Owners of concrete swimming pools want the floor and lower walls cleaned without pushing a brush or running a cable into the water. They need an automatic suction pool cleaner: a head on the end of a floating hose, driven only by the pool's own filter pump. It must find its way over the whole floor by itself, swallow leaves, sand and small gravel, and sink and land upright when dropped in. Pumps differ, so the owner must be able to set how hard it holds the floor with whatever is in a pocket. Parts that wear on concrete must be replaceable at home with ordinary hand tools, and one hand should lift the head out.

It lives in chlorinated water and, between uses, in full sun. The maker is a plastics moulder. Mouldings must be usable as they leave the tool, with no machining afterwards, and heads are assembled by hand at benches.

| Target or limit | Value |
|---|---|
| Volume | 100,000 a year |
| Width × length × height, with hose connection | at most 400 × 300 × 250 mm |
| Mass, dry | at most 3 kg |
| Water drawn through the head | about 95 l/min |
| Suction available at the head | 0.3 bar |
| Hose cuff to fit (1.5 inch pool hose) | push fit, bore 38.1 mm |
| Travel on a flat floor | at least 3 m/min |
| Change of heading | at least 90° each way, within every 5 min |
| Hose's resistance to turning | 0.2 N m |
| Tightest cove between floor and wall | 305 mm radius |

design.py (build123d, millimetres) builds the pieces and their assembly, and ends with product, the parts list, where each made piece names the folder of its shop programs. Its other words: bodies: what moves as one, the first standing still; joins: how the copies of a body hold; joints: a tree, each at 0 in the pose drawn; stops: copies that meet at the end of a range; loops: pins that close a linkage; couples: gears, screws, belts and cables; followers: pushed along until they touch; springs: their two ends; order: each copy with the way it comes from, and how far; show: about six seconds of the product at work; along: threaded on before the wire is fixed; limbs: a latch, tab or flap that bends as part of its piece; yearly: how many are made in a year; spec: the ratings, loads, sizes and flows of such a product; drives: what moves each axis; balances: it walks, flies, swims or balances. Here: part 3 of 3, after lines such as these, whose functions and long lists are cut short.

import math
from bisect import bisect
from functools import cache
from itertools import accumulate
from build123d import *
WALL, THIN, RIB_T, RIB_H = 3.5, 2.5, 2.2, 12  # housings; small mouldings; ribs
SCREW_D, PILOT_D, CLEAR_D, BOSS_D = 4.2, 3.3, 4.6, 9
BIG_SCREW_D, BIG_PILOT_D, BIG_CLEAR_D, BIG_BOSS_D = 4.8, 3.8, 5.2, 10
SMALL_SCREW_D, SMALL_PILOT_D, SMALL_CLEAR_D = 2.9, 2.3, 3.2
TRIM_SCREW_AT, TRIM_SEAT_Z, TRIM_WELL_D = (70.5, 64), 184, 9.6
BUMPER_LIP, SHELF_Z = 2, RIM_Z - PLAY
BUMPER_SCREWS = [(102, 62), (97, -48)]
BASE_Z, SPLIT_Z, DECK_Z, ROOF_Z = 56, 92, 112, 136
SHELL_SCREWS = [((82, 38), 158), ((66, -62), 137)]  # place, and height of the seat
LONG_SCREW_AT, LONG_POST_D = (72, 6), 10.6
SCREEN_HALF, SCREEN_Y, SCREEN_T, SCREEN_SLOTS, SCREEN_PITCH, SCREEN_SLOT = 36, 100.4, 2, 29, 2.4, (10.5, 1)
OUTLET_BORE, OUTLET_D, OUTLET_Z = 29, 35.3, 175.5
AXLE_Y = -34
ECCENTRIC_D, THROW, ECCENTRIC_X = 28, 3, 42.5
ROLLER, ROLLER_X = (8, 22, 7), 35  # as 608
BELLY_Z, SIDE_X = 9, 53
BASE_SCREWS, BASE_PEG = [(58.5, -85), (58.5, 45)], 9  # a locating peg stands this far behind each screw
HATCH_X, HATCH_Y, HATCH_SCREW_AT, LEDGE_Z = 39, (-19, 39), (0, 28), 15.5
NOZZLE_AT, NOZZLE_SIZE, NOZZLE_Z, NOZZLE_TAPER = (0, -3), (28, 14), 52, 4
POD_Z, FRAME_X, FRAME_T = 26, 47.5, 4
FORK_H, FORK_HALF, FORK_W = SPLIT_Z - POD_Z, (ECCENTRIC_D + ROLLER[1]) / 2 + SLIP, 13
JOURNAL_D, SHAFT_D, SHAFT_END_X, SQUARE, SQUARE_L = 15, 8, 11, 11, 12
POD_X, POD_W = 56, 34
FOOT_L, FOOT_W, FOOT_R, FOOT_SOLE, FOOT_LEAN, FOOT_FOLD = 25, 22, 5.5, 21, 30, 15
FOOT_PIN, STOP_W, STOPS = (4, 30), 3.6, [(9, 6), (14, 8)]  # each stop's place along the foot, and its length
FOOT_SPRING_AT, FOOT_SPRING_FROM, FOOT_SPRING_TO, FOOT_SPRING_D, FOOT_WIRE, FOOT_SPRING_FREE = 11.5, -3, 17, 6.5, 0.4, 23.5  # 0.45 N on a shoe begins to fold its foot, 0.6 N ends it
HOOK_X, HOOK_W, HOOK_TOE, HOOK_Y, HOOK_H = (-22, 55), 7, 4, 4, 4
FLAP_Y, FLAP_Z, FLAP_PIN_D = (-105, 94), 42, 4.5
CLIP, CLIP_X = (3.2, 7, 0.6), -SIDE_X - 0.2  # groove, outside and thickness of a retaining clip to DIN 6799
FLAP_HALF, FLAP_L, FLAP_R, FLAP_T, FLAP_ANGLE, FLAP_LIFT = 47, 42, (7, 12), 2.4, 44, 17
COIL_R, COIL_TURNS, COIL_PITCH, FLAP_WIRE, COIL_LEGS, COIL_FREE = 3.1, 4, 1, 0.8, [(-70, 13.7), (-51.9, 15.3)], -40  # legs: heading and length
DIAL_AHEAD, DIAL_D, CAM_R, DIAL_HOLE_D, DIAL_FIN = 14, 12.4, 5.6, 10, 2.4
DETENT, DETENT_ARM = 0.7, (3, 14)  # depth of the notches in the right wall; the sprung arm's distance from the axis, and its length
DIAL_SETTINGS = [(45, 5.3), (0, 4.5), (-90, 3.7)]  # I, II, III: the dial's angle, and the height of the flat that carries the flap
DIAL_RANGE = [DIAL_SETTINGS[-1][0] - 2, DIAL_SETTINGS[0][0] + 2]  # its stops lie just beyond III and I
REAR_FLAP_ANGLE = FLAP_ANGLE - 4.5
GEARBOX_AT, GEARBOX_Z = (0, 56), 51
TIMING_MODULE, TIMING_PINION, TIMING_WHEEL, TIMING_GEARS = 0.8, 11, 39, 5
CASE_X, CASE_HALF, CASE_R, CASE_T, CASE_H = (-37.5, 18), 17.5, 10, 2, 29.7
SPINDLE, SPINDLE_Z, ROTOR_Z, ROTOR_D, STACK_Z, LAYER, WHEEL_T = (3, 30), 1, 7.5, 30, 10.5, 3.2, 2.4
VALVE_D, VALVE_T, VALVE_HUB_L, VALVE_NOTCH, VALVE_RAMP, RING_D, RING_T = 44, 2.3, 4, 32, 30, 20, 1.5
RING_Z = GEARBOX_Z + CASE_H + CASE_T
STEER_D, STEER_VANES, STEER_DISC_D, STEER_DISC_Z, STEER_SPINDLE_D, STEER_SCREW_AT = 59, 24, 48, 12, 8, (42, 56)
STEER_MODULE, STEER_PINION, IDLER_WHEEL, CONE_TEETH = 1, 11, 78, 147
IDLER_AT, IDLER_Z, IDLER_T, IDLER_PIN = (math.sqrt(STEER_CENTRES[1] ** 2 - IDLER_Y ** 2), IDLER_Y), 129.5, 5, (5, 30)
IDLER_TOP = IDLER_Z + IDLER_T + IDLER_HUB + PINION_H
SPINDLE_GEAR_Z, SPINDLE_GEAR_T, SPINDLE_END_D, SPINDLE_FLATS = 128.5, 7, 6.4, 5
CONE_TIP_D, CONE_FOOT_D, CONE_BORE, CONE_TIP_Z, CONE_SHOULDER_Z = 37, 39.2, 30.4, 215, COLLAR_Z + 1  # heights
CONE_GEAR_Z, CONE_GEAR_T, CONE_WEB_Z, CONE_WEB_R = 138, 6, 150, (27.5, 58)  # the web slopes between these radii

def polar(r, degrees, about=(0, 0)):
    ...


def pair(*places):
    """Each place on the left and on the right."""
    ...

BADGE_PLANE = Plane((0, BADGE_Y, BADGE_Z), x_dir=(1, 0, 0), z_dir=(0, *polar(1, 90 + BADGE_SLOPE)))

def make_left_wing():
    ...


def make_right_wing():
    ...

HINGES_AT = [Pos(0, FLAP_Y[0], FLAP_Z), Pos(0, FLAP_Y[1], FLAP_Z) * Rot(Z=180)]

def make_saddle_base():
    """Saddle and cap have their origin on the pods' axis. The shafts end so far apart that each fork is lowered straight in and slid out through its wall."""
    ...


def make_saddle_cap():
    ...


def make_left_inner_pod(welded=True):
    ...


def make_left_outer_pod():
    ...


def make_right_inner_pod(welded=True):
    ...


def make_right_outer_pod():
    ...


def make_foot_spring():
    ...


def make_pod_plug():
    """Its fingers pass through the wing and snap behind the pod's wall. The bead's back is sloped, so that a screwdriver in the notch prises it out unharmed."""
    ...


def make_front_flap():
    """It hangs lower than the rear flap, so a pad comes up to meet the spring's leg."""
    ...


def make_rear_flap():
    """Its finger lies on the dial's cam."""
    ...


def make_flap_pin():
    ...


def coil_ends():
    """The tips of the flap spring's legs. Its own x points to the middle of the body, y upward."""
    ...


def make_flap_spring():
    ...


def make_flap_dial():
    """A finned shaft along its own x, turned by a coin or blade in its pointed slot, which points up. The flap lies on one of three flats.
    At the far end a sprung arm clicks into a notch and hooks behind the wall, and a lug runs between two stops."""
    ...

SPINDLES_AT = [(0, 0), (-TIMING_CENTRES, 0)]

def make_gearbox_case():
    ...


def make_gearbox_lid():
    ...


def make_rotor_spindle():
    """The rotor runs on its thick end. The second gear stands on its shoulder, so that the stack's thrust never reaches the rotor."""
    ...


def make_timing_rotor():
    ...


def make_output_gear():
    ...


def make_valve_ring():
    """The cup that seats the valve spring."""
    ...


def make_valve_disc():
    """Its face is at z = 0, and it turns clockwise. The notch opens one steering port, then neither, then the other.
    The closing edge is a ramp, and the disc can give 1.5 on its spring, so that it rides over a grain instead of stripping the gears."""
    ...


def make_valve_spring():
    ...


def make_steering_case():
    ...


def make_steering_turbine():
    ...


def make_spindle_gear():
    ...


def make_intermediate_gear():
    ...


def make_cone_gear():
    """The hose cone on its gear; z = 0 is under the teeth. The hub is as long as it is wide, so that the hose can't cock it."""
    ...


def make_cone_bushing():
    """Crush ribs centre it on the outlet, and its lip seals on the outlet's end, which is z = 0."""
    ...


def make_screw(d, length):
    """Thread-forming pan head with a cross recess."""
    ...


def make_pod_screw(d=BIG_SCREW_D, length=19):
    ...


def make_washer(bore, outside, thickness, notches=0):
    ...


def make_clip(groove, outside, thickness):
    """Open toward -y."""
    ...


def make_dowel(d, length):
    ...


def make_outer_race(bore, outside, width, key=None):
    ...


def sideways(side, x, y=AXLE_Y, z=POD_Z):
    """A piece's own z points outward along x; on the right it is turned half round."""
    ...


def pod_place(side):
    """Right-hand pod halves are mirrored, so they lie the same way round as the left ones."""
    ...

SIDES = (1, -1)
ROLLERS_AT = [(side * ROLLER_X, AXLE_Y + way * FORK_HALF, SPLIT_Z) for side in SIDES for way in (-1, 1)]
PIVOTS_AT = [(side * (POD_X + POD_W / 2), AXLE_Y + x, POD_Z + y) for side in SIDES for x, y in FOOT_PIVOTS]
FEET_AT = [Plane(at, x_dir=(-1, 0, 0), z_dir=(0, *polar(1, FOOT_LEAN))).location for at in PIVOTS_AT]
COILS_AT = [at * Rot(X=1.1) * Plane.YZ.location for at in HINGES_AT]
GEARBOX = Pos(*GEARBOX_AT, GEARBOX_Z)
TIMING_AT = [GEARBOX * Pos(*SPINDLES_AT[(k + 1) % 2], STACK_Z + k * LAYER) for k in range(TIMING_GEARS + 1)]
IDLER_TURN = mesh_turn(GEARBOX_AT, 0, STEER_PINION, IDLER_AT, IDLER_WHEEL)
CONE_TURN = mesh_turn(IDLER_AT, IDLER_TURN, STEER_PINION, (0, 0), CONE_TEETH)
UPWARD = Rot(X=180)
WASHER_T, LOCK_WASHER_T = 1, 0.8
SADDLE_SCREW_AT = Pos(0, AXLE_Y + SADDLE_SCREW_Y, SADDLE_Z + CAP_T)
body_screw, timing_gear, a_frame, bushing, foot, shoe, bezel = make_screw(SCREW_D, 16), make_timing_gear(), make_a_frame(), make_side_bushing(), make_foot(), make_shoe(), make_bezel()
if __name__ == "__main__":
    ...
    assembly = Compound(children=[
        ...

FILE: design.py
        *[sideways(math.copysign(1, x), ROLLER_X, y, z) * make_outer_race(*ROLLER) for x, y, z in ROLLERS_AT],  # Roller
        *[sideways(side, SIDE_X) * bushing for side in SIDES],  # Side bushing
        Pos(0, AXLE_Y, POD_Z) * make_saddle_base(),  # Saddle base-1
        Pos(0, AXLE_Y, POD_Z) * make_saddle_cap(),  # Saddle cap-1
        pod_place(1) * make_left_inner_pod(),  # Left inner pod-1
        pod_place(1) * make_left_outer_pod(),  # Left outer pod-1
        pod_place(-1) * make_right_inner_pod(),  # Right inner pod-1
        pod_place(-1) * make_right_outer_pod(),  # Right outer pod-1
        *[at * foot for at in FEET_AT],  # Foot
        *[at * Pos(Y=-FOOT_SOLE) * Rot(X=-90) * shoe for at in FEET_AT],  # Shoe
        *[at * Pos(0, -FOOT_SPRING_AT, FOOT_SPRING_FROM) * make_foot_spring() for at in FEET_AT],  # Foot spring
        *[at * Pos(X=-FOOT_PIN[1] / 2) * Rot(Y=90) * make_dowel(*FOOT_PIN) for at in FEET_AT],  # Foot pin
        Location() * make_left_wing(),  # Left wing-1
        Location() * make_right_wing(),  # Right wing-1
        *[sideways(side, POD_X + POD_W + THIN) * make_pod_plug() for side in SIDES],  # Pod plug
        HINGES_AT[0] * Rot(X=-FLAP_ANGLE) * make_front_flap(),  # Front flap-1
        HINGES_AT[1] * Rot(X=-REAR_FLAP_ANGLE) * make_rear_flap(),  # Rear flap-1
        *[Pos(0, y, FLAP_Z) * make_flap_pin() for y in FLAP_Y],  # Flap pin
        *[Plane.YZ.location * Pos(y, FLAP_Z, CLIP_X - CLIP[2]) * UPWARD * Pos(Z=-CLIP[2]) * make_clip(*CLIP) for y in FLAP_Y],  # Pin clip
        *[at * make_flap_spring() for at in COILS_AT],  # Flap spring
        *[at * Rot(Z=180) * Rot(X=90) * bezel for at in HINGES_AT],  # Bezel
        Pos(0, FLAP_Y[1] - DIAL_AHEAD, FLAP_Z) * make_flap_dial(),  # Flap dial-1
        GEARBOX * make_gearbox_case(),  # Gearbox case-1
        GEARBOX * Pos(Z=CASE_H) * make_gearbox_lid(),  # Gearbox lid-1
        GEARBOX * Pos(*SPINDLES_AT[0], SPINDLE_Z) * make_rotor_spindle(),  # Rotor spindle-1
        GEARBOX * Pos(*SPINDLES_AT[1], SPINDLE_Z) * make_dowel(*SPINDLE),  # Timing spindle-1
        GEARBOX * Pos(Z=ROTOR_Z) * make_timing_rotor(),  # Timing rotor-1
        *[at * timing_gear for at in TIMING_AT[:-1]],  # Timing gear
        TIMING_AT[-1] * make_output_gear(),  # Output gear-1
        Pos(*GEARBOX_AT, RING_Z) * make_valve_ring(),  # Valve ring-1
        Pos(*GEARBOX_AT, RING_Z + RING_T) * make_valve_spring(),  # Valve spring-1
        Pos(*GEARBOX_AT, SPLIT_Z) * make_valve_disc(),  # Valve disc-1
        Pos(*GEARBOX_AT, SPLIT_Z) * make_steering_case(),  # Steering case-1
        Pos(*GEARBOX_AT, SPLIT_Z) * make_steering_turbine(),  # Steering turbine-1
        Pos(*GEARBOX_AT, SPINDLE_GEAR_Z) * make_spindle_gear(),  # Spindle gear-1
        Pos(*IDLER_AT, IDLER_TOP - 0.5 - IDLER_PIN[1]) * make_dowel(*IDLER_PIN),  # Intermediate spindle-1
        Pos(*IDLER_AT, IDLER_Z) * Rot(Z=IDLER_TURN) * make_intermediate_gear(),  # Intermediate gear-1
        Pos(Z=OUTLET_Z) * make_cone_bushing(),  # Cone bushing-1
        Pos(Z=CONE_GEAR_Z) * Rot(Z=CONE_TURN) * make_cone_gear(),  # Cone gear-1
        *[Pos(*at, TRIM_SEAT_Z) * make_screw(BIG_SCREW_D, 19) for at in pair(TRIM_SCREW_AT)],  # Trim screw
        *[Pos(*at, z - WALL) * UPWARD * body_screw for at, z in SHELL_SCREWS for at in pair(at)],  # Shell screw
        *[Pos(*at, SHELF_Z - WALL) * UPWARD * body_screw for at in pair(*BUMPER_SCREWS)],  # Bumper screw
        *[Pos(*at, BASE_Z - WALL) * UPWARD * body_screw for at in pair(*BASE_SCREWS)],  # Base screw
        *[Pos(*at, BASE_Z) * UPWARD * make_screw(SCREW_D, 50) for at in pair(LONG_SCREW_AT)],  # Long screw
        *[Pos(*at, SPLIT_Z) * UPWARD * body_screw for at in pair(STEER_SCREW_AT)],  # Case screw
        Pos(*HATCH_SCREW_AT, LEDGE_Z - THIN) * UPWARD * body_screw,  # Cover screw-1
        SADDLE_SCREW_AT * make_washer(4.3, 8, LOCK_WASHER_T, 8),  # Lock washer-1
        SADDLE_SCREW_AT * Pos(Z=LOCK_WASHER_T) * body_screw,  # Saddle screw-1
        Pos(*GEARBOX_AT, SPINDLE_GEAR_Z + SPINDLE_GEAR_T + 1.5) * make_screw(SMALL_SCREW_D, 9.5),  # Gear screw-1
        *[sideways(side, POD_X + SQUARE_L + THIN) * make_washer(5.3, 10, WASHER_T) for side in SIDES],  # Pod washer
        *[sideways(side, POD_X + SQUARE_L + THIN + WASHER_T) * make_pod_screw() for side in SIDES],  # Pod screw
    ])


# The product

def made(name, material, finish, **more):
    return {name: {"folder": name.lower().replace(" ", "_").replace("-", "_"), "material": material, "finish": finish, **more}}


def copies(name, *numbers):
    return [f"{name}-{n}" for n in numbers]


def spot(place, *at):
    return list((place * Pos(*at)).position)


def hinge(name, on, at, axis, **more):
    return {"name": name, "type": "hinge", "on": on, "moves": name, "at": list(at), "axis": axis, **more}


def put(names, way, travel):
    return {"put": names if isinstance(names, list) else [names], "from": way, "travel": travel}


ACETAL, STAINLESS = "acetal (POM)", "stainless steel 316"
WIRE = "stainless spring steel 301"
WHITE, GREY, BLACK, GREEN, TEAL, RED = "#eeeeee plastic", "#d9dbdc plastic", "#161616 plastic", "#1f8a70 plastic", "#1f9bb0 plastic", "#d8283c plastic"
X, Z, DOWN = [1, 0, 0], [0, 0, 1], [0, 0, -1]
HANDS, ENDS = ("left", "right"), ("front", "rear")
FEET = [f"{hand} {end} foot" for hand in HANDS for end in ENDS]
ROLLERS = [f"{hand} {end} roller" for hand in HANDS for end in ENDS]
STAGES = ["timing rotor", *(f"timing gear {k + 1}" for k in range(TIMING_GEARS)), "valve"]
STAGE_GEARS = ["Timing rotor-1", *copies("Timing gear", *range(1, TIMING_GEARS + 1)), "Output gear-1"]
SPINDLES = ["Rotor spindle-1", "Timing spindle-1"]
STRIDES = 5
POD_SWING = math.degrees(math.asin(THROW / FORK_H))
TURBINE_BEARING = "flooded ball bearing 10x26x8, acetal races, 316 balls, keyed outer race"
ROLLER_BEARING = "flooded ball bearing 8x22x7, acetal races, 316 balls"


def tapping(size, finish="stainless steel"):
    return {"bought": f"TAPPING {size}", "material": STAINLESS, "finish": finish}


def pod_steps(k):
    """Feet and springs go into the inner half, and the outer half is welded on."""
    hand, out, feet = HANDS[k].capitalize(), [SIDES[k], 0, 0], (2 * k + 1, 2 * k + 2)
    steps = [{"put": [f"{hand} inner pod-1"]}, put(copies("Foot pin", *feet), out, 35)]
    for n in feet:
        steps += [{"group": f"foot {n}", "steps": [{"put": [f"Foot-{n}"]}, put(f"Shoe-{n}", [0, *polar(1, FOOT_LEAN - 90)], 15), put(f"Foot spring-{n}", [0, *polar(1, FOOT_LEAN)], 25)]},
                  put(f"@foot {n}", out, 45)]
    return [{"group": f"{HANDS[k]} pod", "steps": [*steps, put(f"{hand} outer pod-1", out, 30)]},
            put(f"@{HANDS[k]} pod", out, 80), put(f"Pod washer-{k + 1}", out, 60), put(f"Pod screw-{k + 1}", out, 80),
            {"put": [f"{hand} wing-1"], "path": [[0, -HOOK_TOE - 0.25, 0], [SIDES[k] * 50, 0, 0]]}, put(f"Pod plug-{k + 1}", out, 50)]


def fork_steps(k):
    steps = [{"put": [f"A-frame-{k + 1}"]}, *(put([f"Roller inner race-{n}", f"Roller-{n}"], [-SIDES[k], 0, 0], 15) for n in (2 * k + 1, 2 * k + 2))]
    return [{"group": f"{HANDS[k]} fork", "steps": steps}, {"put": [f"@{HANDS[k]} fork"], "path": [[SIDES[k] * (1 - 2 * SHAFT_END_X), 0, 1.5], [0, 0, 100]]}]


def flap_steps(k):
    """The spring is slid under its hook along its lower leg."""
    out = [0, 2 * k - 1, 0]
    path = [[0, -out[1] * y, z] for y, z in (polar(-5, COIL_LEGS[1][0]), polar(40, 90 - FLAP_ANGLE))]
    steps = [{"put": [f"{ENDS[k].capitalize()} flap-1"]}, {"put": [f"Flap spring-{k + 1}"], "path": path}]
    return [{"group": f"{ENDS[k]} flap", "steps": steps}, put(f"@{ENDS[k]} flap", out, 70), put(f"Bezel-{k + 1}", out, 30), put(f"Flap pin-{k + 1}", X, 115), put(f"Pin clip-{k + 1}", DOWN, 12)]


def stride(k):
    turn = 180 * k - 90
    pressed = {name: FOOT_FOLD * 0.8 * ((n in (0, 3)) == (k % 2 == 1)) for n, name in enumerate(FEET)}
    rolled = {name: -turn * ECCENTRIC_D / ROLLER[1] for name in ROLLERS}
    return {"move": {"turbine": turn, "timing rotor": -8 * turn, "steering turbine": 4 * turn, "front flap": FLAP_LIFT * 0.6, **pressed, **rolled}, "seconds": 0.5, "steady": True}


product = {
    "name": "Automatic suction pool cleaner",
    "yearly": 100000,
    "pieces": {
        **made("Shell", "ASA", "#0c149c plastic"), **made("Trim", "ASA", WHITE), **made("Badge", "ABS", "chrome"), **made("Bumper", "ASA", WHITE),
        **made("Upper middle body", "ABS", GREY), **made("Lower middle body", "ABS", GREY), **made("Lower body", "ABS", GREY), **made("Access cover", "ABS", GREY),
        **made("Rear screen", "PP", GREY), **made("Float", "foam", "white foam"),  # the foam is closed-cell polyethylene
        **made("Left turbine half", ACETAL, BLACK, set=True), **made("Right turbine half", ACETAL, BLACK),
        **made("A-frame", "PP-GF30", GREY, set=True), **made("Side bushing", ACETAL, GREEN), **made("Saddle base", ACETAL, GREEN), **made("Saddle cap", ACETAL, GREEN),
        **made("Left inner pod", "ABS", GREY, set=True), **made("Left outer pod", "ABS", GREY), **made("Right inner pod", "ABS", GREY, set=True), **made("Right outer pod", "ABS", GREY),
        **made("Foot", ACETAL, WHITE), **made("Shoe", "rubber EPDM", "grey rubber"), **made("Foot spring", WIRE, "stainless steel"),
        **made("Left wing", "TPU", "#d6d9d7 plastic"), **made("Right wing", "TPU", "#d6d9d7 plastic"), **made("Pod plug", "PP", GREY),
        **made("Front flap", "PP", GREY), **made("Rear flap", "PP", GREY), **made("Flap pin", "PP-GF30", WHITE), **made("Flap spring", WIRE, "stainless steel"),
        **made("Bezel", "ABS", GREY), **made("Flap dial", ACETAL, TEAL),
        **made("Gearbox case", "ABS", GREY), **made("Gearbox lid", "ABS", GREY), **made("Timing rotor", ACETAL, WHITE), **made("Timing gear", ACETAL, WHITE),
        **made("Rotor spindle", STAINLESS, "stainless steel"), **made("Output gear", ACETAL, WHITE), **made("Valve ring", ACETAL, WHITE), **made("Valve spring", WIRE, "stainless steel"), **made("Valve disc", ACETAL, RED),
        **made("Steering case", "ABS", WHITE), **made("Steering turbine", ACETAL, TEAL), **made("Spindle gear", ACETAL, BLACK), **made("Intermediate gear", ACETAL, BLACK),
        **made("Cone bushing", ACETAL, RED), **made("Cone gear", "copolyester", "clear"),
        "Bearing inner race": {"bought": TURBINE_BEARING, "material": ACETAL, "finish": BLACK, "grams": 2},
        "Bearing outer race": {"bought": TURBINE_BEARING, "material": ACETAL, "finish": BLACK, "grams": 5},
        "Roller inner race": {"bought": ROLLER_BEARING, "material": ACETAL, "finish": WHITE, "grams": 1},
        "Roller": {"bought": ROLLER_BEARING, "material": ACETAL, "finish": BLACK, "grams": 4},
        "Foot pin": {"bought": "ISO2338 4x30", "material": STAINLESS, "finish": "stainless steel"},
        "Timing spindle": {"bought": "dowel pin 3 x 30, A4, knurled over its lowest 8", "material": STAINLESS, "finish": "stainless steel", "grams": 1.7},
        "Intermediate spindle": {"bought": "dowel pin 5 x 30, A4, knurled over its lowest 12", "material": STAINLESS, "finish": "stainless steel", "grams": 4.7},
        "Pin clip": {"bought": "DIN6799 3.2", "material": STAINLESS, "finish": "stainless steel"},
        "Trim screw": tapping("4.8x19", "blackened steel"),  # black oxide on stainless
        "Long screw": tapping("4.2x50"), "Gear screw": tapping("2.9x9.5"),
        **{f"{name} screw": tapping("4.2x16") for name in ("Shell", "Bumper", "Base", "Case", "Cover", "Saddle")},
        "Pod screw": {"bought": "hexagon head tapping screw ST4.8x19, ISO 1479, A4", "material": STAINLESS, "finish": "stainless steel", "grams": 4,
                      "threads": [{"male": True, "d": BIG_SCREW_D, "pitch": -1.6, "from": [0, 0, 0], "to": [0, 0, -19]}]},
        "Pod washer": {"bought": "ISO7089 M5", "material": STAINLESS, "finish": "stainless steel"},
        "Lock washer": {"bought": "toothed lock washer 4.3, DIN 6797 A, A4", "material": STAINLESS, "finish": "stainless steel", "grams": 0.2},
    },
    "bodies": {
        "housing": ["Lower middle body-1"],
        "turbine": ["Left turbine half-1", "Right turbine half-1", *copies("Bearing inner race", 1, 2)],
        **{f"{hand} pod": [f"{hand.capitalize()} {name}-1" for name in ("inner pod", "outer pod", "wing")] + [f"{name}-{k + 1}" for name in ("A-frame", "Pod plug", "Pod screw", "Pod washer")]
           + [f"{name}-{n}" for name in ("Roller inner race", "Foot pin", "Foot spring") for n in (2 * k + 1, 2 * k + 2)] for k, hand in enumerate(HANDS)},
        **{name: [f"Roller-{k + 1}"] for k, name in enumerate(ROLLERS)},
        **{name: [f"Foot-{k + 1}", f"Shoe-{k + 1}"] for k, name in enumerate(FEET)},
        "front flap": ["Front flap-1"], "rear flap": ["Rear flap-1"], "dial": ["Flap dial-1"],
        **{name: [gear] for name, gear in zip(STAGES[:-1], STAGE_GEARS)},
        "valve": ["Output gear-1", "Valve ring-1", "Valve spring-1", "Valve disc-1"],  # the disc slides on the output's flats, so that the spring seats it
        "steering turbine": ["Steering turbine-1", "Spindle gear-1", "Gear screw-1"],
        "intermediate gear": ["Intermediate gear-1"], "hose cone": ["Cone gear-1"],
    },
    "joins": [  # the pods are welded by ultrasound and the turbine by spinning; energy directors and shear bead are moulded, and the weld sets them
        ["Badge-1", "Trim-1", "glue"], ["Trim-1", "Shell-1", "snap"], ["Left turbine half-1", "Right turbine half-1", "weld"],
        *([f"Bearing inner race-{k + 1}", f"{hand} turbine half-1", "press"] for k, hand in enumerate(("Left", "Right"))),
        ["Intermediate spindle-1", "Upper middle body-1", "press"], ["Gearbox lid-1", "Gearbox case-1", "snap"],
        *([pin, "Gearbox case-1", "press"] for pin in SPINDLES),
        *([f"Bezel-{n}", "Lower body-1", "snap"] for n in (1, 2)), ["Cone bushing-1", "Upper middle body-1", "press"],
        *([f"Foot pin-{k + 1}", f"{HANDS[k // 2].capitalize()} inner pod-1", "press"] for k in range(4)),
        *([f"Pin clip-{n}", f"Flap pin-{n}", "snap"] for n in (1, 2)),
        *([f"{hand} inner pod-1", f"{hand} outer pod-1", "weld"] for hand in ("Left", "Right")),
        *([f"Pod plug-{k + 1}", f"{hand} outer pod-1", "snap"] for k, hand in enumerate(("Left", "Right"))),
        *([f"A-frame-{k // 2 + 1}", f"Roller inner race-{k + 1}", "stake"] for k in range(4)),
        *([f"Shoe-{k + 1}", f"Foot-{k + 1}", "press"] for k in range(4)),
    ],
    "joints": [
        hinge("turbine", "housing", (0, AXLE_Y, SPLIT_Z), X),
        *(hinge(f"{hand} pod", "housing", (side * SIDE_X, AXLE_Y, POD_Z), X, range=[-POD_SWING, POD_SWING]) for hand, side in zip(HANDS, SIDES)),
        *(hinge(name, f"{HANDS[k // 2]} pod", at, X) for k, (name, at) in enumerate(zip(ROLLERS, ROLLERS_AT))),
        *(hinge(name, f"{HANDS[k // 2]} pod", at, X, range=[0, FOOT_FOLD]) for k, (name, at) in enumerate(zip(FEET, PIVOTS_AT))),
        hinge("front flap", "housing", (0, FLAP_Y[0], FLAP_Z), X, range=[0, FLAP_LIFT]),
        hinge("rear flap", "housing", (0, FLAP_Y[1], FLAP_Z), [-1, 0, 0], range=[REAR_FLAP_ANGLE - FLAP_ANGLE, FLAP_LIFT + REAR_FLAP_ANGLE - FLAP_ANGLE]),
        hinge("dial", "housing", (0, FLAP_Y[1] - DIAL_AHEAD, FLAP_Z), X, range=DIAL_RANGE, holds_by=["Flap dial-1", "Lower body-1"]),
        *(hinge(name, "housing", spot(at, 0, 0, 0), Z) for name, at in zip(STAGES, [GEARBOX * Pos(Z=ROTOR_Z), *TIMING_AT])),
        hinge("steering turbine", "housing", (*GEARBOX_AT, DECK_Z), Z),
        hinge("intermediate gear", "housing", (*IDLER_AT, IDLER_Z), Z),
        hinge("hose cone", "housing", (0, 0, OUTLET_Z), Z),
    ],

    "stops": [
        *({"joint": name, "at": at, "between": [f"Foot-{k + 1}", f"{HANDS[k // 2].capitalize()} inner pod-1"]} for k, name in enumerate(FEET) for at in (0, FOOT_FOLD)),
        {"joint": "front flap", "at": 0, "between": ["Front flap-1", "Bezel-1"]}, {"joint": "front flap", "at": FLAP_LIFT, "between": ["Front flap-1", "Lower body-1"]},
        *({"joint": "dial", "at": at, "between": ["Flap dial-1", "Lower body-1"]} for at in DIAL_RANGE),
    ],
    # The slot is the gap between a fork's two rollers, and its pin is the eccentric that rolls on them
    "loops": [{"between": [f"{hand} pod", "turbine"], "type": "slot", "at": [side * (ROLLER_X + ROLLER[2] / 2), AXLE_Y, SPLIT_Z + side * THROW], "axis": X, "along": Z}
              for hand, side in zip(HANDS, SIDES)],
    "couples": [
        *({"follows": STAGES[k + 1], "drive": STAGES[k], "ratio": -TIMING_PINION / TIMING_WHEEL, "between": [STAGE_GEARS[k + 1], STAGE_GEARS[k]]} for k in range(TIMING_GEARS + 1)),
        {"follows": "intermediate gear", "drive": "steering turbine", "ratio": -STEER_PINION / IDLER_WHEEL, "between": ["Intermediate gear-1", "Spindle gear-1"]},
        {"follows": "hose cone", "drive": "intermediate gear", "ratio": -STEER_PINION / CONE_TEETH, "between": ["Cone gear-1", "Intermediate gear-1"]},
    ],
    "limbs": [{"name": "detent", "of": "Flap dial-1", "box": [[-SIDE_X - 4, DETENT_ARM[0] - 0.5, -2], [DETENT_ARM[1] - SIDE_X, DIAL_D / 2, 2]],
               "at": [DETENT_ARM[1] - SIDE_X, FLAP_Y[1] - DIAL_AHEAD + DETENT_ARM[0] + 1, FLAP_Z], "axis": Z, "range": [0, 5]}],
    "followers": [{"joint": "rear flap", "between": ["Rear flap-1", "Flap dial-1"], "toward": -1}, {"joint": "detent", "between": ["detent", "Lower body-1"], "toward": -1}],
    "springs": [
        *({"copy": f"Foot spring-{k + 1}", "from": [name, spot(at, 0, -FOOT_SPRING_AT, FOOT_SPRING_FROM)], "to": [f"{HANDS[k // 2]} pod", spot(at, 0, -FOOT_SPRING_AT, FOOT_SPRING_TO)]}
          for k, (name, at) in enumerate(zip(FEET, FEET_AT))),
        *({"copy": f"Flap spring-{k + 1}", "from": ["housing", spot(at, *coil_ends()[0])], "to": [f"{ENDS[k]} flap", spot(at, *coil_ends()[1])]} for k, at in enumerate(COILS_AT)),
    ],
    # The only supply is the filter pump's suction, about 95 l/min through the hose cone; there are no cables, boards or sensors.
    # The nozzle passes 1.4 l/s through 350 mm2, or 4 m/s, and its drop of 8 kPa drives the two side flows. Main turbine: 5.6 N at 31 mm. Timing rotor: 0.1 N at 12.5 mm.
    # Steering turbine: 0.39 N at 17 mm from the smaller port, less its friction; through 95 to 1 and two meshes that is 0.46 N m at the cone. Each runs at half its stalled torque.
    "drives": [
        {"joint": "turbine", "by": ["Lower middle body-1", "Left turbine half-1"], "rated": 0.085, "peak": 0.17, "speed": 3680},
        {"joint": "steering turbine", "by": ["Steering case-1", "Steering turbine-1"], "rated": 0.003, "peak": 0.006, "speed": 1400},
        {"joint": "timing rotor", "by": ["Gearbox case-1", "Timing rotor-1"], "rated": 0.0006, "peak": 0.0012, "speed": 4260},
    ],
    "balances": True,  # it walks under water, lifting its feet in turn
    "order": [
        {"put": ["Upper middle body-1"]},
        {"group": "steering", "steps": [{"put": ["Steering case-1"]}, put("Steering turbine-1", Z, 20)]},
        put("@steering", DOWN, 50), put(copies("Case screw", 1, 2), DOWN, 25),
        put("Spindle gear-1", Z, 20), put("Gear screw-1", Z, 20), put("Intermediate spindle-1", Z, 30), put("Intermediate gear-1", Z, 30),
        put(copies("Float", 1, 2), Z, 30), put(copies("Float", 3, 4), Z, 30), put("Cone bushing-1", Z, 50), put("Cone gear-1", Z, 50),
        put("Shell-1", Z, 150), put(copies("Shell screw", 1, 2, 3, 4), DOWN, 110),
        put("Trim-1", Z, 110), put(copies("Trim screw", 1, 2), Z, 30), put("Badge-1", list(BADGE_PLANE.z_dir), 10),
        {"group": "lower middle", "steps": [
            {"put": ["Lower middle body-1"]},
            {"group": "gearbox", "steps": [
                {"put": ["Gearbox case-1"]}, put(SPINDLES, Z, 35), *(put(gear, Z, 35) for gear in STAGE_GEARS),
                put("Gearbox lid-1", Z, 20), put("Valve ring-1", Z, 15), put("Valve spring-1", Z, 15), put("Valve disc-1", Z, 15)]},
            put("@gearbox", Z, 50),
            {"group": "turbine", "steps": [
                {"put": ["Left turbine half-1"]}, put("Right turbine half-1", [-1, 0, 0], 10),
                *(put([f"Bearing inner race-{k + 1}", f"Bearing outer race-{k + 1}"], [side, 0, 0], 20) for k, side in enumerate(SIDES))]},
            put("@turbine", Z, 50), put("Rear screen-1", Z, 40)]},
        put("@lower middle", DOWN, 70), put(copies("Long screw", 1, 2), DOWN, 60),
        put("Bumper-1", DOWN, 40), put(copies("Bumper screw", 1, 2, 3, 4), DOWN, 45),
        {"group": "base", "steps": [
            {"put": ["Lower body-1"]}, put("Saddle base-1", Z, 50),
            *fork_steps(0), *fork_steps(1),
            *(put(f"Side bushing-{k + 1}", [side, 0, 0], 25) for k, side in enumerate(SIDES)),
            put("Saddle cap-1", Z, 90), put("Lock washer-1", Z, 80), put("Saddle screw-1", Z, 100),
            put("Flap dial-1", X, 110), *flap_steps(0), *flap_steps(1)]},
        put("@base", DOWN, 70), put(copies("Base screw", 1, 2, 3, 4), DOWN, 70),
        put("Access cover-1", DOWN, 55), put("Cover screw-1", DOWN, 25),
        *pod_steps(0), *pod_steps(1),
    ],
    "show": [
        {"move": {"dial": DIAL_SETTINGS[-1][0]}, "seconds": 0.6},
        *(stride(k) for k in range(1, 2 * STRIDES + 1)),
        {"move": {"turbine": 360 * STRIDES, "dial": 0, "front flap": 0, **{name: 0 for name in FEET}}, "seconds": 0.6},
    ],
    "spec": {
        "grams": 2500,
        "size": [347, 260, CONE_TIP_Z],
        "flows": [{"of": "water", "bar": 0.3, "in": [*NOZZLE_AT, BELLY_Z + 3], "out": [0, 0, CONE_TIP_Z - 3], "bore": NOZZLE_SIZE[1] - 1},
                  {"of": "water", "bar": 0.3, "in": [SCREEN_PITCH, SCREEN_Y - 3, SPLIT_Z - 12], "out": [0, 0, CONE_TIP_Z - 3], "bore": 3}],  # to the timing jet and the steering ports
    },
}
